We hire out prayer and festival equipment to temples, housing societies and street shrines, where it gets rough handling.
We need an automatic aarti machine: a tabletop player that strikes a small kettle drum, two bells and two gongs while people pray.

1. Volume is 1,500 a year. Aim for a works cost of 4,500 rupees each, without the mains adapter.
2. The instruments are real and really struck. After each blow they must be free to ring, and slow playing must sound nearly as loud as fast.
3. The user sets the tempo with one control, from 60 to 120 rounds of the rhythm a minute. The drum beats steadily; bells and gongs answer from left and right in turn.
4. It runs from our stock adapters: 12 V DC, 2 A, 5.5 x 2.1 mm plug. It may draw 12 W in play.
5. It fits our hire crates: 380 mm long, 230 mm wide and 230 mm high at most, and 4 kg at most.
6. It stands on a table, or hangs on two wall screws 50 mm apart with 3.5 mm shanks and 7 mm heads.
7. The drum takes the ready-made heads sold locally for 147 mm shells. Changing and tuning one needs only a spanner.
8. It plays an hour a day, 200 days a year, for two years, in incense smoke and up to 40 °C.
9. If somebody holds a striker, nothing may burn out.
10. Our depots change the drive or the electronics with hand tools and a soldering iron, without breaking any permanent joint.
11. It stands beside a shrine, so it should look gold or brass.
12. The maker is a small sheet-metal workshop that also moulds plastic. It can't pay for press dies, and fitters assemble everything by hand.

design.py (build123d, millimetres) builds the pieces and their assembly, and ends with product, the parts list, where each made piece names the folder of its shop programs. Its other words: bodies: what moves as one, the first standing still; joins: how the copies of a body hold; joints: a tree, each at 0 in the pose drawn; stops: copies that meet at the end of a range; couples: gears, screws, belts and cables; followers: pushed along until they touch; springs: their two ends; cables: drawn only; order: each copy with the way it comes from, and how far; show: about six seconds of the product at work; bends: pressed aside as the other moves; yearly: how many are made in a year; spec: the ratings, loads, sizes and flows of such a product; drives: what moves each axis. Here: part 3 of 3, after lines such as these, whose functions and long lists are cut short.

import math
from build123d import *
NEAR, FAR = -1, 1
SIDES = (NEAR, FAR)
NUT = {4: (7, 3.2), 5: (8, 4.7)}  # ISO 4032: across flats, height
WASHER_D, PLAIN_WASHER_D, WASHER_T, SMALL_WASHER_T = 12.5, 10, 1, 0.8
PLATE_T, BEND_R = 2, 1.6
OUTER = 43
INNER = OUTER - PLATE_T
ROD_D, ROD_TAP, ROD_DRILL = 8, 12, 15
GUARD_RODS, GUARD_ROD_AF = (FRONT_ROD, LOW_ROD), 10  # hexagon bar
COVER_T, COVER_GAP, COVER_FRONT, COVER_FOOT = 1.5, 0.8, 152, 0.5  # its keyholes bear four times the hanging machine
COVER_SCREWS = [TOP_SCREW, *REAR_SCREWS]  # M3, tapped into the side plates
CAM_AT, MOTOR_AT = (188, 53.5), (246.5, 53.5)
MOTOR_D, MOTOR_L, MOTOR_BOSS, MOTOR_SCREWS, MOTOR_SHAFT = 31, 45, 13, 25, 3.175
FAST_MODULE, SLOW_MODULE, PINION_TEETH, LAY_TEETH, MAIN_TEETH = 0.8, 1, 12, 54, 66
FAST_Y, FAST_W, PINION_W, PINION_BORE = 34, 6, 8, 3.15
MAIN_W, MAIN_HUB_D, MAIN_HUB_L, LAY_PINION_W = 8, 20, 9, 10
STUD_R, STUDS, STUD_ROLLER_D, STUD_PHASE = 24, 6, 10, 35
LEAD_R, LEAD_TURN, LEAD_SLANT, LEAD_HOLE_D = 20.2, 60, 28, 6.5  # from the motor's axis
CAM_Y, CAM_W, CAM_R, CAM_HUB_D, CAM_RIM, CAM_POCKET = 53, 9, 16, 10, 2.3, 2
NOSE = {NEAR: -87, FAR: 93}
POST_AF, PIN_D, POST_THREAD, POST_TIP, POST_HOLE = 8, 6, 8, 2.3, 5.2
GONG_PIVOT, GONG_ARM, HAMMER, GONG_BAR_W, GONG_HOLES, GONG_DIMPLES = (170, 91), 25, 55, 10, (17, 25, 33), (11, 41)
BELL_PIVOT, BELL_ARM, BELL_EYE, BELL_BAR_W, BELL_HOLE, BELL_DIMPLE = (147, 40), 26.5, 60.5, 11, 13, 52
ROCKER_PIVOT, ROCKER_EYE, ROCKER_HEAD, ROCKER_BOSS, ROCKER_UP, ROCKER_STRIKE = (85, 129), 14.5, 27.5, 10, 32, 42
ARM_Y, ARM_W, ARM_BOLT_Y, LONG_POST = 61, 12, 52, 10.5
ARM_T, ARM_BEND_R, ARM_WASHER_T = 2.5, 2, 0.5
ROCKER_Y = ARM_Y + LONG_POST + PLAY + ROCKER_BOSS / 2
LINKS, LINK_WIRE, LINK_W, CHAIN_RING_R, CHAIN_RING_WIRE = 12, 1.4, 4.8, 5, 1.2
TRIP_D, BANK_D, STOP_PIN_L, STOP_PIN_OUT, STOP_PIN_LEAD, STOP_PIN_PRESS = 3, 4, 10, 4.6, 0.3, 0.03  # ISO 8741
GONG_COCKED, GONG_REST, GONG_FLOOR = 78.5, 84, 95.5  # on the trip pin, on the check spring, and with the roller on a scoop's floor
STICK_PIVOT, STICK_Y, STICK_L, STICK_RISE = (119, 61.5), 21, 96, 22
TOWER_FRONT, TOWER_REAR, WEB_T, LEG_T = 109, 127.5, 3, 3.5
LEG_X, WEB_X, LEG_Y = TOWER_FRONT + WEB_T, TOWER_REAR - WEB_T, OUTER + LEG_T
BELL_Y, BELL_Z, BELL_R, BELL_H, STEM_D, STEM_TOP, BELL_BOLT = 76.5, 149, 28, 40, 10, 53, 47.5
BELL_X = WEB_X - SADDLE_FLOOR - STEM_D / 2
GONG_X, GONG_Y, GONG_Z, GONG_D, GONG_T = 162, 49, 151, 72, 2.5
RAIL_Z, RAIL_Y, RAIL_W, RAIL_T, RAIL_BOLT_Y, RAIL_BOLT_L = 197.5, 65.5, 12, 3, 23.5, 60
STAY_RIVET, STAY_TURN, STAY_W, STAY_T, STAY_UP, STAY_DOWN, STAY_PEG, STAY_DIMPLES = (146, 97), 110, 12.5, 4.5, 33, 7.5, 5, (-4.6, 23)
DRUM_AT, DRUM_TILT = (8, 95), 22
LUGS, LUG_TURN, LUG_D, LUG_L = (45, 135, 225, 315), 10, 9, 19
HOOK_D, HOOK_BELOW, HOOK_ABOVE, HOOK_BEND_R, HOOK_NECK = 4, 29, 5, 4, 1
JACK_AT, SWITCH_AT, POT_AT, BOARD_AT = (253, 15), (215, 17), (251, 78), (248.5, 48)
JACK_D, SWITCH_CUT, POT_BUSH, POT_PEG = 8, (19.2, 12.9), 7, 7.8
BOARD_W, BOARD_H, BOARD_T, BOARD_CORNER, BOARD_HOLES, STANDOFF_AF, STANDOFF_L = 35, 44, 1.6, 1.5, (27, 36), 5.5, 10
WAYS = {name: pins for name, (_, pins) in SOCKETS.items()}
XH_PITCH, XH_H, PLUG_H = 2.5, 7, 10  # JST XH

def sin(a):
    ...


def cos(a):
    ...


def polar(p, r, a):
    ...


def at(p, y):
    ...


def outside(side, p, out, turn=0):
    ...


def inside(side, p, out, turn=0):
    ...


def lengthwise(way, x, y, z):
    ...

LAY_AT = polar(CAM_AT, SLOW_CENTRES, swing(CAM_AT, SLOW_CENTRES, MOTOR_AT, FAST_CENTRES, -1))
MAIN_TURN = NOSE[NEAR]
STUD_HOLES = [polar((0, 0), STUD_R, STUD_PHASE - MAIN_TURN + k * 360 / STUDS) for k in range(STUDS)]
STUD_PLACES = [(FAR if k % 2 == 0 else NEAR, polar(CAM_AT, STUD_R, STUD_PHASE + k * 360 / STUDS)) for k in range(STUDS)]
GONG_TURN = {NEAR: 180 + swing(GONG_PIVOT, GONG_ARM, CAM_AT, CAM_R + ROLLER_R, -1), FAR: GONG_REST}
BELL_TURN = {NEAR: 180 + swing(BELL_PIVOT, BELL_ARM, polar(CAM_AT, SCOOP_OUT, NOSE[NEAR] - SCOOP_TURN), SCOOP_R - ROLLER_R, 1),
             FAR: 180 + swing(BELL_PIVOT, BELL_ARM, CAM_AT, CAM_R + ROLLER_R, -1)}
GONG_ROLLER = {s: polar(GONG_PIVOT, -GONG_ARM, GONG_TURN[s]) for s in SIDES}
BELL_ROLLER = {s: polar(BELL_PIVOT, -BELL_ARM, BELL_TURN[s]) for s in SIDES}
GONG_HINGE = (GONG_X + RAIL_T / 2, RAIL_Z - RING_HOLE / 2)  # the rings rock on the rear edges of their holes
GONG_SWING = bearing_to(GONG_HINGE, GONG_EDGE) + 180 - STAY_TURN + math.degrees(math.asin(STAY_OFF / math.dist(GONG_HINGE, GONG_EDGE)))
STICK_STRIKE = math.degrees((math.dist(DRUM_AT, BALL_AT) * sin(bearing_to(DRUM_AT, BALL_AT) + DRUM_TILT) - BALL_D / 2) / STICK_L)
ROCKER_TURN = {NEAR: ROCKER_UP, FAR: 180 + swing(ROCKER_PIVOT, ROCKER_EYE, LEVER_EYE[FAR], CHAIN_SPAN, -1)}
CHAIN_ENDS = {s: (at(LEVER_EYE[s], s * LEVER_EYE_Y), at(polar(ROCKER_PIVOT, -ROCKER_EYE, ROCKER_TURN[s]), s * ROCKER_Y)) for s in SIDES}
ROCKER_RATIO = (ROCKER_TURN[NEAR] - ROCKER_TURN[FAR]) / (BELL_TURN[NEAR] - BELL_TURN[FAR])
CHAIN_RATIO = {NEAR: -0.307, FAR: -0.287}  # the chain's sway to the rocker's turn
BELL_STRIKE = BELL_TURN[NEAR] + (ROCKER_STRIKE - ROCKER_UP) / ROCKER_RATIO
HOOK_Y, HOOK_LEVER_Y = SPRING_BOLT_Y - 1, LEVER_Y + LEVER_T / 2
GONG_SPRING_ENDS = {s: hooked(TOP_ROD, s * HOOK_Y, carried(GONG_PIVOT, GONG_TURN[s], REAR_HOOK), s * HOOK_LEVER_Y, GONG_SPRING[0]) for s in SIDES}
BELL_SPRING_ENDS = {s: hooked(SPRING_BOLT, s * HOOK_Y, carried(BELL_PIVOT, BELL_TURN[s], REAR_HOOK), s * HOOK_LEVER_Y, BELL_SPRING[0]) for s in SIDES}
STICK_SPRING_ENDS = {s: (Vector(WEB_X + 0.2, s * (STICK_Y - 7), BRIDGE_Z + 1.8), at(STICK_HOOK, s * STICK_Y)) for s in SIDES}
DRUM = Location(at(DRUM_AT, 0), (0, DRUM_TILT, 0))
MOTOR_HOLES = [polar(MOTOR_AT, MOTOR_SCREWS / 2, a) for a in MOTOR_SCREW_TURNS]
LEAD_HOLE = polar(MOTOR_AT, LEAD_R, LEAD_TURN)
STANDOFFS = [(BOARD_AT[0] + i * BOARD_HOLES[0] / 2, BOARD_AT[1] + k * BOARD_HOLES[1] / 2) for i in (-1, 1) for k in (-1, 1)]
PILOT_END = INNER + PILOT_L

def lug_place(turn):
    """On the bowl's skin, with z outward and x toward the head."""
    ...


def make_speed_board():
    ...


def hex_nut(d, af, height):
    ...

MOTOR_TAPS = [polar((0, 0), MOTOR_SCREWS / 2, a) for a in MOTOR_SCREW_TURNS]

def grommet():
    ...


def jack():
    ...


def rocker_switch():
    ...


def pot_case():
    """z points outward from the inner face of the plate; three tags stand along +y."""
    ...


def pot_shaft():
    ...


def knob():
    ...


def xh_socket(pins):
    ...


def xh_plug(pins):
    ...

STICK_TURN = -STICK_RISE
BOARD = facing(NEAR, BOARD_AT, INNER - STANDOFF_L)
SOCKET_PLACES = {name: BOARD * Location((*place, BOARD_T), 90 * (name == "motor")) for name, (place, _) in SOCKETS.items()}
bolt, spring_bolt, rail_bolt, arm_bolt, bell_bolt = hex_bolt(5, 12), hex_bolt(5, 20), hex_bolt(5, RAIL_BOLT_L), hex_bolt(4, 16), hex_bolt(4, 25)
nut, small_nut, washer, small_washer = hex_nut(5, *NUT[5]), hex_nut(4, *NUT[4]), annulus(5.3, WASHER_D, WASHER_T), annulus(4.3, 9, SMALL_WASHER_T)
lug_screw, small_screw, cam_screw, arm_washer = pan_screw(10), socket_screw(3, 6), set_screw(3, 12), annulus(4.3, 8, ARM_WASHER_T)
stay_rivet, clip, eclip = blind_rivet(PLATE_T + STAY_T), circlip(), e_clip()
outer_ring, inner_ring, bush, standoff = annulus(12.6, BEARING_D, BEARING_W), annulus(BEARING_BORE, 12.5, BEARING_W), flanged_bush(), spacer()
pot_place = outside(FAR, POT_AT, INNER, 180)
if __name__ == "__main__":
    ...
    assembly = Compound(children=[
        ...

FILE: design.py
        *[lengthwise(1, x, s * RAIL_BOLT_Y, RAIL_Z) * nut for x in (TOWER_REAR + WASHER_T, GONG_X - RAIL_T / 2 - NUT[5][1], GONG_X + RAIL_T / 2 + WASHER_T) for s in SIDES],  # M5 nut
        *[lengthwise(-1, TOWER_FRONT - ARM_WASHER_T, s * ARM_BOLT_Y, ROCKER_PIVOT[1]) * arm_bolt for s in SIDES],  # Arm bolt
        *[lengthwise(1, x, s * ARM_BOLT_Y, ROCKER_PIVOT[1]) * arm_washer for x in (LEG_X + ARM_T, TOWER_FRONT - ARM_WASHER_T) for s in SIDES],  # Arm washer
        *[lengthwise(1, LEG_X + ARM_T + ARM_WASHER_T, s * ARM_BOLT_Y, ROCKER_PIVOT[1]) * small_nut for s in SIDES],  # Arm nut
        *[lengthwise(-1, BELL_X - STEM_D / 2 - SMALL_WASHER_T, s * BELL_Y, BELL_Z + BELL_BOLT) * bell_bolt for s in SIDES],  # Bell bolt
        *[lengthwise(1, x, s * BELL_Y, BELL_Z + BELL_BOLT) * small_washer for x in (BELL_X - STEM_D / 2 - SMALL_WASHER_T, TOWER_REAR) for s in SIDES],  # M4 washer
        *[lengthwise(1, TOWER_REAR + SMALL_WASHER_T, s * BELL_Y, BELL_Z + BELL_BOLT) * small_nut for s in SIDES],  # M4 nut
        *[outside(s, p, OUTER + COVER_T) * small_screw for s in SIDES for p in COVER_SCREWS],  # Cover screw
        *[outside(s, STAY_RIVET, OUTER + STAY_T) * stay_rivet for s in SIDES],  # Stay rivet

        *[inside(NEAR, p, INNER) * small_screw for p in MOTOR_HOLES],  # Motor screw with thread lock
        outside(NEAR, LEAD_HOLE, OUTER) * grommet(),  # Grommet-1
        *[inside(FAR, p, INNER) * standoff for p in STANDOFFS],  # Standoff

        BOARD * make_speed_board(),  # Speed board-1
        *[inside(FAR, p, INNER - STANDOFF_L - BOARD_T) * small_screw for p in STANDOFFS],  # Board screw
        *[outside(FAR, p, OUTER) * small_screw for p in STANDOFFS],  # Board screw
        SOCKET_PLACES["supply"] * xh_socket(WAYS["supply"]),  # Supply socket-1
        SOCKET_PLACES["supply"] * xh_plug(WAYS["supply"]),  # Supply plug-1
        SOCKET_PLACES["motor"] * xh_socket(WAYS["motor"]),  # Power socket-1
        SOCKET_PLACES["motor"] * xh_plug(WAYS["motor"]),  # Power plug-1
        SOCKET_PLACES["tempo"] * xh_socket(WAYS["tempo"]),  # Tempo socket-1
        SOCKET_PLACES["tempo"] * xh_plug(WAYS["tempo"]),  # Tempo plug-1
        outside(FAR, JACK_AT, OUTER) * jack(),  # Supply jack-1
        inside(FAR, JACK_AT, INNER) * hex_nut(JACK_D, 11, 2),  # Jack nut-1
        outside(FAR, SWITCH_AT, OUTER) * rocker_switch(),  # Switch-1
        pot_place * pot_case(),  # Potentiometer-1
        pot_place * pot_shaft(),  # Potentiometer shaft-1
        outside(FAR, POT_AT, OUTER) * hex_nut(POT_BUSH, 9, 2),  # Potentiometer nut-1
        outside(FAR, POT_AT, OUTER + 2.2) * knob(),  # Tempo knob-1
    ])


# ---------------------------------------------------------------- the product

GOLD, STEEL, NYLON = "#d2a468 paint", "mild steel S235", "PA6-GF30"
FREE_STEEL, HEADED_STEEL = "free-cutting steel 11SMnPb30", "cold-heading steel C10C"
ACROSS = [0, -1, 0]
NAME = {NEAR: "near", FAR: "far"}
NO = {NEAR: 1, FAR: 2}


def made(name, material, finish, **more):
    return {name: {"folder": name.lower().replace(" ", "_"), "material": material, "finish": finish, **more}}


def copies(name, *numbers):
    return [f"{name}-{n}" for n in numbers]


def point(p, y=0):
    return [p[0], y, p[1]]


def hinge(name, on, where, **more):
    return {"name": name, "type": "hinge", "on": on, "moves": name, "at": list(where), "axis": ACROSS, **more}


def put(names, way, travel=30):
    return {"put": names if isinstance(names, list) else [names], "from": [round(v, 6) for v in way], "travel": travel}


def group(name, *steps):
    return {"group": name, "steps": [{"put": [steps[0]]}, *steps[1:]]}


def along(turn):
    return cos(turn), 0, sin(turn)


def thread(male, d, pitch, start, end):
    return {"male": male, "d": d, "pitch": pitch, "from": list(start), "to": list(end)}


def tapped(end):
    return [thread(False, 5, 0.8, (0, 0, w * end), (0, 0, w * (end - ROD_TAP))) for w in (1, -1)]


def cover_threads(s):
    return [thread(False, 3, 0.5, point(p, s * INNER), point(p, s * OUTER)) for p in COVER_SCREWS]


def on_drum(place, way):
    """A direction of a part on the drum, in the product's frame."""
    return tuple((DRUM * place * Pos(way)).position - (DRUM * place).position)


DRUM_UP, DRUM_DOWN = along(90 - DRUM_TILT), along(-90 - DRUM_TILT)
STUD_THREAD = [thread(True, 5, 0.8, (0, 0, -POST_THREAD), (0, 0, -2))]
MOTOR_NAME = "brushed DC motor 31 x 45, 12 V 8 W, 3000 rpm, 0.025 N m, with suppression capacitor"
HEAD_NAME = "tasha drum head for a 147 shell: biaxially oriented polyester 0.3 with a pressed collar, rolled and bonded round a steel ring"
POT_NAME = "rotary potentiometer 16 mm, 50 k linear, with end stops and friction"

# The machine shakes as it plays: all steel threads get medium thread lock, but those of drum hooks, drum screws and guard, which are set or undone in use
pieces = {
    **made("Near plate", STEEL, GOLD, threads=cover_threads(NEAR)), **made("Far plate", STEEL, GOLD, threads=cover_threads(FAR)), **made("Cover", "steel DC01", GOLD),
    **made("Tower", NYLON, GOLD), **made("Tie rod", FREE_STEEL, GOLD, threads=tapped(INNER)), **made("Gear guard", "steel DC01", GOLD),
    **made("Guard rod", FREE_STEEL, GOLD, threads=[*tapped(PILOT_END), thread(False, 4, 0.7, (0, -GUARD_ROD_AF / 2, 0), (0, GUARD_ROD_AF / 2, 0))]),
    **made("Rest rod", FREE_STEEL, GOLD, threads=tapped(INNER)), **made("Stick buffer", "rubber NR", "black rubber"),
    **made("Rocker arm", STEEL, GOLD), **made("Gong rail", STEEL, GOLD), **made("Gong stay", NYLON, GOLD), **made("Motor can", NYLON, GOLD),
    **made("Motor pinion", "brass C360", "brass"), **made("Layshaft", "steel C45", "blackened steel"), **made("Lay wheel", "acetal (POM)", "white plastic"),
    **made("Camshaft", "steel C45", GOLD), **made("Bearing housing", NYLON, "black plastic"), **made("Cam", NYLON, GOLD),
    **made("Main gear", FREE_STEEL, "blackened steel", threads=[thread(False, 5, 0.8, (*p, -MAIN_W / 2), (*p, MAIN_W / 2)) for p in STUD_HOLES]),
    **made("Short post", FREE_STEEL, GOLD, threads=STUD_THREAD), **made("Long post", FREE_STEEL, GOLD, threads=STUD_THREAD), **made("Stick post", FREE_STEEL, GOLD),
    **made("Stud roller", "acetal (POM)", "white plastic"), **made("Cam roller", "acetal (POM)", "#d2a468 plastic"), **made("Roller pin", HEADED_STEEL, GOLD),
    **made("Gong lever", NYLON, GOLD), **made("Bell lever", NYLON, GOLD), **made("Bell rocker", NYLON, GOLD), **made("Striker", HEADED_STEEL, GOLD),
    **made("Stick holder", NYLON, GOLD), **made("Drumstick", FREE_STEEL, GOLD),
    **{k: v for name in ("Near gong", "Far gong", "Near bell", "Far bell", "Stick") for k, v in made(name + " spring", "spring steel", GOLD).items()},
    **made("Bell", "brass CC754S", "polished brass"), **made("Gong", "brass C260", "polished brass"), **made("Gong ring", "brass C260", "brass"),
    # Hoop, hooks and lugs are zinc plated under their paint
    **made("Bowl", "stainless steel 304", GOLD), **made("Hoop half", STEEL, GOLD), **made("Lug", FREE_STEEL, GOLD),
    **made("Lug plate", STEEL, "zinc steel"),
    **made("Drum bar", STEEL, "zinc steel"), **made("Drum strap", STEEL, "zinc steel"), **made("Speed board", "FR4", "green"),
    **made("Check spring", "spring steel", GOLD, flexible=True),
    "Motor": {"bought": MOTOR_NAME, "finish": "zinc steel", "material": "steel", "grams": 148,
              "threads": [thread(False, 3, 0.5, (*p, 0), (*p, 5)) for p in MOTOR_TAPS]},
    "Motor shaft": {"bought": MOTOR_NAME, "finish": "steel", "material": "steel", "grams": 1.7},
    "Bush": {"bought": "sintered bronze flanged bush 6 x 10 x 4, oiled", "finish": "bronze", "material": "sintered bronze", "grams": 2.4},
    "Bearing outer ring": {"bought": "BEARING 608"}, "Bearing inner ring": {"bought": "BEARING 608"},
    "Gear set screw": {"bought": "ISO4026 M4x6"}, "Cam set screw": {"bought": "ISO4026 M3x12"},
    "E-clip": {"bought": "DIN6799 4"},
    "Trip pin": {"bought": f"grooved pin ISO 8741, {TRIP_D} x {STOP_PIN_L}", "finish": "zinc steel", "material": "steel", "grams": 0.55},
    "Banking pin": {"bought": f"grooved pin ISO 8741, {BANK_D} x {STOP_PIN_L}", "finish": "zinc steel", "material": "steel", "grams": 1},
    "Circlip": {"bought": "circlip DIN 471, 6 x 0.7", "finish": GOLD, "material": "spring steel", "grams": 0.2, "flexible": True},
    "Chain ring": {"bought": "jump ring 10 x 1.2", "finish": GOLD, "material": "steel", "grams": 0.3},
    "Chain link": {"bought": "link of twisted curb chain, 1.4 wire", "finish": GOLD, "material": "steel", "grams": 0.25},
    "Drum head": {"bought": HEAD_NAME, "finish": "#e6e2dc plastic", "material": "PET", "grams": 11.2},
    "Flesh ring": {"bought": HEAD_NAME, "finish": "zinc steel", "material": "steel", "grams": 48},
    "Drum hook": {"bought": "drum tension hook M4 x 55 with a forged flat claw, as sold for tasha and dholak", "finish": GOLD, "material": "steel", "grams": 6.7,
                  "threads": [thread(True, HOOK_D, 0.7, (0, 0, -HOOK_BELOW), (0, 0, 1))]},
    "Lug screw": {"bought": "ISO7045 M4x10"}, "Guard screw": {"bought": "ISO7045 M4x10"},
    # The cover stays on when the motor or the board is changed: the board is unscrewed from outside and leaves past the guard, and then a straight driver reaches the motor's screws through the far plate
    "Board screw": {"bought": "ISO4762 M3x6"}, "Motor screw with thread lock": {"bought": "ISO4762 M3x6"},
    "Drum screw": {"bought": "ISO4017 M5x12", "finish": GOLD}, "Bowl bolt": {"bought": "ISO4017 M5x16"}, "Bowl nut": {"bought": "ISO7040 M5"},
    "Bowl washer": {"bought": "penny washer 5.3 x 20 x 1.5", "finish": "zinc steel", "material": "steel", "grams": 3.4},
    "Arm washer": {"bought": "small washer ISO 7092, 4.3 x 8 x 0.5", "finish": GOLD, "material": "steel", "grams": 0.15},
    "Frame bolt": {"bought": "ISO4017 M5x12", "finish": GOLD}, "Spring bolt": {"bought": "ISO4017 M5x20", "finish": GOLD}, "Rail bolt": {"bought": f"ISO4017 M5x{RAIL_BOLT_L}", "finish": GOLD},
    "Arm bolt": {"bought": "ISO4017 M4x16", "finish": GOLD}, "Bell bolt": {"bought": "ISO4017 M4x25"},
    "M5 nut": {"bought": "ISO4032 M5", "finish": GOLD}, "M4 nut": {"bought": "ISO4032 M4"}, "Arm nut": {"bought": "ISO4032 M4", "finish": GOLD}, "M4 washer": {"bought": "ISO7089 M4"},
    "M5 washer": {"bought": "washer BS 4320 form C, 5.3 x 12.5 x 1", "finish": GOLD, "material": "steel", "grams": 0.8},
    "Plain washer": {"bought": "ISO7089 M5", "finish": GOLD},
    "Cover screw": {"bought": "ISO4762 M3x6", "finish": GOLD},
    "Stay rivet": {"bought": "blind rivet 3 x 10", "finish": GOLD, "material": "aluminium", "grams": 0.3, "set": True},
    "Grommet": {"bought": "rubber grommet 4.4 x 6.5 x 2", "finish": "black rubber", "material": "rubber", "grams": 0.2},
    "Standoff": {"bought": "hexagon spacer M3 x 10, tapped through", "finish": "nickel", "material": "brass", "grams": 1.7, "threads": [thread(False, 3, 0.5, (0, 0, 0), (0, 0, STANDOFF_L))]},
    **{f"{use} {part}": {"bought": f"JST XH connector, {pins} pins, keyed, 3 A", "finish": "white plastic", "material": "PA6", "grams": 0.3}
       for use, pins in (("Supply", WAYS["supply"]), ("Power", WAYS["motor"]), ("Tempo", WAYS["tempo"])) for part in ("socket", "plug")},
    "Supply jack": {"bought": "JACK 5.5x2.1"}, "Switch": {"bought": "SWITCH rocker"},
    "Jack nut": {"bought": "panel nut M8 x 1", "finish": "nickel", "material": "brass", "grams": 1, "threads": [thread(False, JACK_D, 1, (0, 0, 0), (0, 0, 2))]},
    "Potentiometer": {"bought": POT_NAME, "finish": "zinc steel", "material": "steel", "grams": 6, "threads": [thread(True, POT_BUSH, 0.75, (0, 0, 0), (0, 0, 6.5))]},
    "Potentiometer shaft": {"bought": POT_NAME, "finish": "aluminium", "material": "aluminium", "grams": 1.3},
    "Potentiometer nut": {"bought": "panel nut M7 x 0.75", "finish": "nickel", "material": "brass", "grams": 0.6, "threads": [thread(False, POT_BUSH, 0.75, (0, 0, 0), (0, 0, 2))]},
    "Tempo knob": {"bought": "push-on knob 15 mm for a knurled 6 mm shaft", "finish": "black plastic", "material": "ABS", "grams": 1.3},
}

STUD_NUMBERS = {s: [k + 1 for k, (side, _) in enumerate(STUD_PLACES) if side == s] for s in SIDES}
bodies = {
    "frame": ["Near plate-1"],
    "camshaft": ["Camshaft-1", "Main gear-1", "Gear set screw-1", *copies("Cam", 1, 2), *copies("Cam set screw", 1, 2), *copies("Bearing inner ring", 1, 2),
                 *copies("Long post", *range(3, 9)), *copies("Circlip", *range(9, 15)), *copies("Trip pin", 1, 2, 3, 4)],
    **{f"stud roller {k + 1}": [f"Stud roller-{k + 1}"] for k in range(STUDS)},
    "layshaft": ["Layshaft-1", "Lay wheel-1"],
    "rotor": ["Motor shaft-1", "Motor pinion-1"],
    "tempo knob": ["Potentiometer shaft-1", "Tempo knob-1"],
}
joints = [hinge("camshaft", "frame", point(CAM_AT)), hinge("layshaft", "frame", point(LAY_AT)), hinge("rotor", "frame", point(MOTOR_AT, -FAST_Y)),
          *[hinge(f"stud roller {k + 1}", "camshaft", point(p, s * STICK_Y)) for k, (s, p) in enumerate(STUD_PLACES)],
          hinge("tempo knob", "frame", point(POT_AT, OUTER), range=[-150, 150], holds_by=["Potentiometer-1", "Potentiometer shaft-1"])]
joins = [["Motor pinion-1", "Motor shaft-1", "press"], ["Lay wheel-1", "Layshaft-1", "press"], ["Tempo knob-1", "Potentiometer shaft-1", "press"],
         ["Switch-1", "Far plate-1", "press"],  # it snaps in by its own barbs
         *[[c, "Speed board-1", "solder"] for c in ("Supply socket-1", "Power socket-1", "Tempo socket-1")],
         ["Drum strap-1", "Drum bar-1", "weld"], ["Hoop half-1", "Hoop half-2", "weld"]]  # TIG
followers, pulls, stops, springs = [], [], [], []
for s in SIDES:
    side, n = NAME[s], NO[s]
    gong_lever_, bell_lever_, chain_, rocker_, stick_, gong_ = (f"{side} {what}" for what in ("gong lever", "bell lever", "chain", "bell rocker", "stick", "gong"))
    links = copies("Chain link", *range((n - 1) * LINKS + 1, n * LINKS + 1))
    chain = [f"Chain ring-{2 * n - 1}", *links, f"Chain ring-{2 * n}"]
    trip_pins = copies("Trip pin", 2 * n - 1, 2 * n)
    bodies.update({
        gong_lever_: [f"Gong lever-{n}", f"Striker-{n}", f"Circlip-{14 + n}", f"Roller pin-{2 * n - 1}", f"E-clip-{2 * n - 1}"], f"{side} gong roller": [f"Cam roller-{2 * n - 1}"],
        bell_lever_: [f"Bell lever-{n}", f"Roller pin-{2 * n}", f"E-clip-{2 * n}"], f"{side} bell roller": [f"Cam roller-{2 * n}"],
        chain_: chain, rocker_: [f"Bell rocker-{n}", f"Striker-{n + 2}", f"Circlip-{16 + n}"], stick_: [f"Stick holder-{n}", f"Drumstick-{n}"],
        gong_: [f"Gong-{n}", *copies("Gong ring", 2 * n - 1, 2 * n)]})
    # The levers' ranges are the strokes that the cam gives; a hand can pull them further off it
    # The rocker flies its last 5 degrees to the bell, the hammer its last 2 to the gong, and the stick its last degree to the head; a gong also swings back past plumb
    joints += [
        hinge(gong_lever_, "frame", point(GONG_PIVOT, s * HOOK_LEVER_Y), range=[GONG_COCKED - GONG_TURN[s], GONG_FLOOR - GONG_TURN[s]]),
        hinge(f"{side} gong roller", gong_lever_, point(GONG_ROLLER[s], s * CAM_Y)),
        hinge(bell_lever_, "frame", point(BELL_PIVOT, s * HOOK_LEVER_Y), range=[BELL_TURN[FAR] - BELL_TURN[s], BELL_STRIKE - BELL_TURN[s]]),
        hinge(f"{side} bell roller", bell_lever_, point(BELL_ROLLER[s], s * CAM_Y)),
        {"name": chain_, "type": "hinge", "on": bell_lever_, "moves": chain_, "at": list(CHAIN_ENDS[s][0]), "axis": ACROSS},
        hinge(rocker_, "frame", point(ROCKER_PIVOT, s * ROCKER_Y), range=[ROCKER_TURN[FAR] - ROCKER_TURN[s], ROCKER_STRIKE - ROCKER_TURN[s]]),
        hinge(stick_, "frame", point(STICK_PIVOT, s * STICK_Y), range=[-17, STICK_STRIKE]),
        hinge(gong_, "frame", point(GONG_HINGE, s * GONG_Y), range=[-GONG_SWING, 0])]
    pulls += [{"follows": rocker_, "drive": bell_lever_, "ratio": ROCKER_RATIO, "between": [f"Bell rocker-{n}", chain[-1]]},
              {"follows": chain_, "drive": rocker_, "ratio": CHAIN_RATIO[s], "between": [chain[-1], f"Bell rocker-{n}"]}]
    # A gong lever lies on whichever it meets first: the cam with its roller, a trip pin with its toe, or the check spring with its peg
    followers += [{"joint": gong_lever_, "between": [f"Cam roller-{2 * n - 1}", f"Cam-{n}"], "toward": 1},
                  {"joint": gong_lever_, "between": [f"Gong lever-{n}", *trip_pins, f"Check spring-{n}"], "toward": 1},
                  {"joint": bell_lever_, "between": [f"Cam roller-{2 * n}", f"Cam-{n}"], "toward": 1},
                  {"joint": stick_, "between": [f"Stick holder-{n}", *copies("Stud roller", *STUD_NUMBERS[s]), f"Stick buffer-{n}"], "toward": 1},
                  {"joint": gong_, "between": [f"Gong-{n}", f"Striker-{n}"], "toward": 1}]
    stops += [{"joint": stick_, "at": STICK_STRIKE, "between": [f"Drumstick-{n}", "Drum head-1"]},
              {"joint": rocker_, "at": ROCKER_STRIKE - ROCKER_TURN[s], "between": [f"Striker-{n + 2}", f"Bell-{n}"]},
              {"joint": gong_, "at": -GONG_SWING, "between": [f"Gong-{n}", f"Gong stay-{n}"]}]
    springs += [{"copy": copy, "from": ["frame", list(ends[s][0])], "to": [body, list(ends[s][1])]} for copy, ends, body in
                ((f"{side.title()} gong spring-1", GONG_SPRING_ENDS, gong_lever_), (f"{side.title()} bell spring-1", BELL_SPRING_ENDS, bell_lever_), (f"Stick spring-{n}", STICK_SPRING_ENDS, stick_))]
    joins += [[f"Striker-{n}", f"Gong lever-{n}", "press"], [f"Striker-{n + 2}", f"Bell rocker-{n}", "press"], [f"Drumstick-{n}", f"Stick holder-{n}", "press"],
              [f"Bush-{n}", f"{side.title()} plate-1", "press"], [f"Bearing outer ring-{n}", f"Bearing housing-{n}", "press"], [f"Stick buffer-{n}", "Rest rod-1", "press"],
              *[[c, f"Cam-{n}", "press"] for c in trip_pins], [f"Banking pin-{n}", f"{side.title()} plate-1", "press"], [f"Check spring-{n}", f"Banking pin-{n}", "clamp"],
              *[[a, b, "linked"] for a, b in zip(chain, chain[1:])], *[[c, f"Gong-{n}", "linked"] for c in copies("Gong ring", 2 * n - 1, 2 * n)]]


def plate_steps(s):
    """What goes on either side plate before the frame is closed."""
    n, out, inward = NO[s], (0, s, 0), (0, -s, 0)
    pair = (2 * n - 1, 2 * n)
    return [put(f"Banking pin-{n}", out), put(f"Bush-{n}", inward), put(f"Bearing housing-{n}", inward), put([f"Bearing outer ring-{n}", f"Bearing inner ring-{n}"], inward),
            put(copies("M5 nut", *pair), inward), put(copies("M5 washer", *pair), out), put(copies("Frame bolt", *pair), out),
            put(copies("Short post", *pair), out), put(copies("M5 nut", *[k + 4 for k in pair]), inward)]


def roller_steps(s, k):
    return [put(f"Cam roller-{k}", along(180 + (GONG_TURN if k % 2 else BELL_TURN)[s])), put(f"Roller pin-{k}", (0, s, 0)), put(f"E-clip-{k}", along(180), 12)]


STICK_LIFT = 6  # a stick goes in tilted up, over its buffer
GONG_FITTED = 75.5  # a gong lever goes on leaning back, so that its toe passes the cam


def side_steps(s):
    """The strikers of one side."""
    n, out, inward, side = NO[s], (0, s, 0), (0, -s, 0), NAME[s]
    return [
        put([f"M5 washer-{3 + 2 * n}", f"M5 washer-{4 + 2 * n}"], out),
        group(f"{side} stick", f"Stick holder-{n}", put(f"Drumstick-{n}", along(180 + STICK_TURN)), put(f"Stick post-{n}", out), put(f"Circlip-{6 + n}", inward, 8)),
        put(f"@{side} stick", along(180 + STICK_TURN - STICK_LIFT), 130) | {"turn": {"at": point(STICK_PIVOT), "axis": ACROSS, "angle": -STICK_LIFT}}, put(f"Frame bolt-{4 + n}", out),
        put(f"M5 nut-{12 + n}", out), put(f"Spring bolt-{2 * n - 1}", out), {"put": [f"M5 nut-{10 + n}"], "path": [[0, -s * 10, 0], [-30, 0, 0], [0, 0, 150]]},
        put(f"Gong stay-{n}", out), put(f"Stay rivet-{n}", out),
        group(f"{side} cam", f"Cam-{n}", put(copies("Trip pin", 2 * n - 1, 2 * n), inward)), put(f"@{side} cam", out), put(f"Cam set screw-{n}", along(180 + NOSE[s]), 15),
        group(f"{side} gong lever", f"Gong lever-{n}", put(f"Striker-{n}", along(GONG_TURN[s] + 90)), put(f"Circlip-{14 + n}", along(GONG_TURN[s] - 90), 8), *roller_steps(s, 2 * n - 1)),
        group(f"{side} bell lever", f"Bell lever-{n}", *roller_steps(s, 2 * n)),
        put(f"Check spring-{n}", out), put(f"@{side} gong lever", out) | {"turn": {"at": point(GONG_PIVOT), "axis": ACROSS, "angle": GONG_FITTED - GONG_TURN[s]}},
        put(f"@{side} bell lever", out), put(copies("Circlip", 2 * n - 1, 2 * n), out, 8),
        put(f"Rocker arm-{n}", out), put(f"Arm washer-{n + 2}", (-1, 0, 0), 50), put(f"Arm bolt-{n}", (-1, 0, 0), 50), put(f"Arm washer-{n}", (1, 0, 0), 15), put(f"Arm nut-{n}", (1, 0, 0), 15),
        put(f"Long post-{n}", out), {"put": [f"M5 nut-{8 + n}"], "path": [[0, -s * 8, 0], [-100, 0, 0]]},
        group(f"{side} rocker", f"Bell rocker-{n}", put(f"Striker-{n + 2}", along(ROCKER_TURN[s] + 90)), put(f"Circlip-{16 + n}", along(ROCKER_TURN[s] - 90), 8)),
        {"put": [f"@{side} rocker"], "turn": {"at": point(ROCKER_PIVOT), "axis": ACROSS, "angle": -ROCKER_TURN[s]}, "from": list(out), "travel": 30}, put(f"Circlip-{4 + n}", out, 8),
        *[{"put": [c], "in_place": "opened"} for c in bodies[f"{side} chain"]],  # the chain is bought whole, and only its end rings are opened
        put(f"Stick spring-{n}", (0, 0, 1), 90), put(f"{side.title()} bell spring-1", out)]


order = [
    {"put": ["Near plate-1"]}, *plate_steps(NEAR), put("Grommet-1", (0, -1, 0)),
    {"group": "motor", "steps": [{"put": ["Motor-1", "Motor shaft-1"]}, put("Motor pinion-1", (0, 1, 0))]}, put("@motor", (0, -1, 0)), put(copies("Motor screw with thread lock", 1, 2), (0, 1, 0)),
    group("layshaft", "Layshaft-1", put("Lay wheel-1", (0, -1, 0))), put("@layshaft", (0, 1, 0)),
    group("camshaft", "Camshaft-1", put("Main gear-1", (0, -1, 0), 80), put("Gear set screw-1", along(MAIN_TURN), 10),
          *[put(copies(name, *[k + skip for k in STUD_NUMBERS[s]]), (0, s, 0)) for s in SIDES for name, skip in (("Long post", 2), ("Stud roller", 0), ("Circlip", 8))]),
    put("@camshaft", (0, 1, 0), 60),
    group("rest", "Rest rod-1", put("Stick buffer-1", (0, -1, 0)), put("Stick buffer-2", (0, 1, 0))),
    group("guard", "Gear guard-1", put(copies("Guard rod", 1, 2), (0, 0, 1)), put(copies("Guard screw", 1, 2), (0, 0, -1))),  # the guard clocks its two rods
    put("@rest", (0, 1, 0)), put("@guard", (0, 1, 0)), put("Tie rod-1", (0, 1, 0)), put(copies("Plain washer", 1, 2), (0, -1, 0)), put(copies("Frame bolt", 9, 10), (0, -1, 0)),
    put("Motor can-1", (0, -1, 0), 60), put(copies("M5 washer", 9, 10), (0, -1, 0)), put("Frame bolt-7", (0, -1, 0)), put("M5 nut-15", (0, -1, 0)), put("Spring bolt-2", (0, -1, 0)),
    {"group": "board", "steps": [{"put": ["Speed board-1"]}, put(["Supply socket-1", "Power socket-1", "Tempo socket-1"], (0, -1, 0)),
                                 put(copies("Standoff", 1, 2, 3, 4), (0, 1, 0)), put(copies("Board screw", 1, 2, 3, 4), (0, -1, 0))]},
    group("far plate", "Far plate-1", *plate_steps(FAR),
          put(["Supply jack-1", "Switch-1"], (0, 1, 0)), put("Jack nut-1", (0, -1, 0)), put(["Potentiometer-1", "Potentiometer shaft-1"], (0, -1, 0)),
          put("Potentiometer nut-1", (0, 1, 0)), put("Tempo knob-1", (0, 1, 0)), put("@board", (0, -1, 0)), put(copies("Board screw", 5, 6, 7, 8), (0, 1, 0)),
          put(["Supply plug-1", "Tempo plug-1"], (0, -1, 0))),
    put("@far plate", (0, 1, 0), 40), put([*copies("M5 washer", 11, 12), *copies("Plain washer", 3, 4)], (0, 1, 0)),
    put(copies("Frame bolt", 8, 11, 12), (0, 1, 0)), put("M5 nut-16", (0, 1, 0)), put("Spring bolt-4", (0, 1, 0)),
    {"put": ["Power plug-1"], "path": [[0, -20, 0], [40, 0, 0]]},
    put("Cover-1", along(45), 40), put(copies("Cover screw", 1, 2, 3), (0, -1, 0)), put(copies("Cover screw", 4, 5, 6), (0, 1, 0)),
    put("Tower-1", (0, 0, 1), 60), put(copies("Bell", 1, 2), (-1, 0, 0), 60), put(copies("M4 washer", 1, 2), (-1, 0, 0)), put(copies("Bell bolt", 1, 2), (-1, 0, 0)),
    put(copies("M4 washer", 3, 4), (1, 0, 0)), put(copies("M4 nut", 5, 6), (1, 0, 0)), *side_steps(NEAR), *side_steps(FAR),
    put("Near gong spring-1", (0, -1, 0)), put("Far gong spring-1", (0, 1, 0)),
    put(copies("M5 washer", 15, 16), (-1, 0, 0)), put(copies("Rail bolt", 1, 2), (-1, 0, 0), RAIL_BOLT_L + 10), put(copies("M5 washer", 13, 14), (1, 0, 0), 50), put(copies("M5 nut", 17, 18), (1, 0, 0), 50), put(copies("M5 nut", 19, 20), (1, 0, 0)),
    put("Gong rail-1", (1, 0, 0)), put(copies("Plain washer", 5, 6), (1, 0, 0)), put(copies("M5 nut", 21, 22), (1, 0, 0)),
    *[put(f"Gong-{NO[s]}", (0, s, 0), 80) for s in SIDES], {"put": copies("Gong ring", 1, 2, 3, 4), "in_place": "opened"},
    group("hoop", "Hoop half-1", put("Hoop half-2", (0, -1, 0))),
    group("drum", "Drum bar-1", put("Drum strap-1", along(180 - DRUM_TILT)), put("Bowl-1", DRUM_UP), put("Bowl washer-1", DRUM_UP, 90), put("Bowl bolt-1", DRUM_UP, 90), put("Bowl nut-1", DRUM_DOWN),
          *[put(f"{name}-{k + 1}", on_drum(lug_place(a), (0, 0, way))) for k, a in enumerate(LUGS) for name, way in (("Lug", 1), ("Lug plate", -1), ("Lug screw", -1))],
          put(["Drum head-1", "Flesh ring-1"], DRUM_UP), put("@hoop", DRUM_UP), put(copies("Drum hook", 1, 2, 3, 4), DRUM_UP, 45), put(copies("M4 nut", 1, 2, 3, 4), DRUM_DOWN)),
    put("@drum", (-1, 0, 0), 120), *[put(c, (0, s, 0)) for s in SIDES for c in (f"Plain washer-{6 + NO[s]}", f"Drum screw-{NO[s]}")],
]


def wire(colour, *stations):
    return {"d": 1.4, "finish": f"{colour} plastic", "through": [["frame", list(p), list(way)] for p, way in stations]}


def pin(name, k):
    """Where a wire enters pin k of a plug."""
    return (SOCKET_PLACES[name] * Pos((k - (WAYS[name] + 1) / 2) * XH_PITCH, 0, PLUG_H)).position


IN, OUT = (0, -1, 0), (0, 1, 0)
JACK_TAIL, SWITCH_TAIL = OUTER - 13, OUTER - 17


def motor_lead(colour, k, way):
    """From the board, aslant through the grommet and up the can's ramp, and between motor and can to a tag."""
    turn, gap, tag = LEAD_TURN + way * 2.5, MOTOR_D / 2 + 1.2, 90 * way
    aslant = at(polar((0, 0), -sin(LEAD_SLANT), turn), -cos(LEAD_SLANT))
    return wire(colour, (pin("motor", k), IN), (at(polar(MOTOR_AT, LEAD_R + 3, turn), 8 - INNER), IN), (at(polar(MOTOR_AT, LEAD_R, turn), PLATE_T / 2 - OUTER), aslant),
                (at(polar(MOTOR_AT, gap, turn), -OUTER - 9), IN),
                (at(polar(MOTOR_AT, gap, tag), -OUTER - MOTOR_L + 1), IN) if way > 0 else (at(polar(MOTOR_AT, gap, turn), -OUTER - MOTOR_L + 1), IN),
                (at(polar(MOTOR_AT, 10, tag), -OUTER - MOTOR_L - 4), along(180 + (tag if way > 0 else turn + 15))))


# Supply: one rail, 12 V 2 A, from a mains adapter (left out) at the jack. Plus runs through the switch, which is the stop, to pin 1 of the four-pin supply plug;
# minus runs straight to pin 4. On the board: 1.1 A resettable fuse, polarity diode, 555 modulator and an 8 A MOSFET. The motor (0.34 A rms playing, 1 A rated,
# 2.3 A stalled) hangs on the two-pin power plug by two 0.33 mm2 leads, so that the camshaft turns anticlockwise seen from the near side. A second resettable fuse (holds 0.5 A,
# 0.44 at 40 C; trips at 1 A) lies in the motor's own loop: a jam draws 1 to 1.7 A through it, by the tempo, and it stays open until the machine is switched off.
# The slowest tempo's jam barely trips it, so a shunt in the same loop and a latching comparator cut the motor off when its current stays above 0.7 A for 2 s.
# The tempo potentiometer, on the three-pin plug, turns clockwise for faster. There is no brake or encoder, and no sensor but that shunt.
cables = [
    wire("red", (at(JACK_AT, JACK_TAIL) - Vector(1.5, 0, 0), IN), (at((236, 18.5), 16), (-1, 0, 0)), (at(SWITCH_AT, SWITCH_TAIL) + Vector(3.5, 0, 0), OUT)),
    wire("red", (at(SWITCH_AT, SWITCH_TAIL) - Vector(3.5, 0, 0), IN), (at((229, 22), 6), along(15)), (pin("supply", 1), OUT)),
    wire("black", (at(JACK_AT, JACK_TAIL) + Vector(1.5, 0, 0), IN), (at((252.5, 22), 10), along(110)), (pin("supply", WAYS["supply"]), OUT)),
    motor_lead("red", 1, -1), motor_lead("black", 2, 1),
    *[wire(colour, (at((POT_AT[0] + 5 * (k - 2), POT_AT[1] + 15), INNER - 3.25), IN), (at((POT_AT[0] - 2 + 3.75 * (k - 2), POT_AT[1]), 9), (0, 0, -1)), (pin("tempo", k), OUT))
      for k, colour in ((1, "yellow"), (2, "blue"), (3, "white"))],
]

product = {
    "name": "Automatic aarti machine: motor-driven drum, bell and gong player",
    "yearly": 1500,
    "pieces": pieces, "bodies": bodies, "joins": joins, "joints": joints, "stops": stops, "followers": followers, "springs": springs,
    "bends": [[f"Check spring-{n}", f"Gong lever-{n}"] for n in NO.values()],
    "couples": [{"follows": "layshaft", "drive": "camshaft", "ratio": -MAIN_TEETH / PINION_TEETH, "between": ["Layshaft-1", "Main gear-1"]},
                {"follows": "rotor", "drive": "layshaft", "ratio": -LAY_TEETH / PINION_TEETH, "between": ["Motor pinion-1", "Lay wheel-1"]}, *pulls],
    # At the camshaft: the springs ask 0.1 N m on average and 0.25 at most. Rated is what motor and gears give; the peak is the stall at the board's highest duty, until the motor's fuse opens
    "drives": [{"joint": "camshaft", "by": ["Motor-1", "Motor shaft-1"], "rated": 0.55, "peak": 1.2, "speed": 720}],
    "cables": cables,
    "order": order,
    "show": [{"move": {"camshaft": 360}, "seconds": 2.5, "steady": True}, {"move": {"camshaft": 540, "tempo knob": 120}, "seconds": 1, "steady": True},
             {"move": {"camshaft": 1080}, "seconds": 2.5, "steady": True}],
    "spec": {"grams": 3500, "volts": 12, "watts": 12},
}
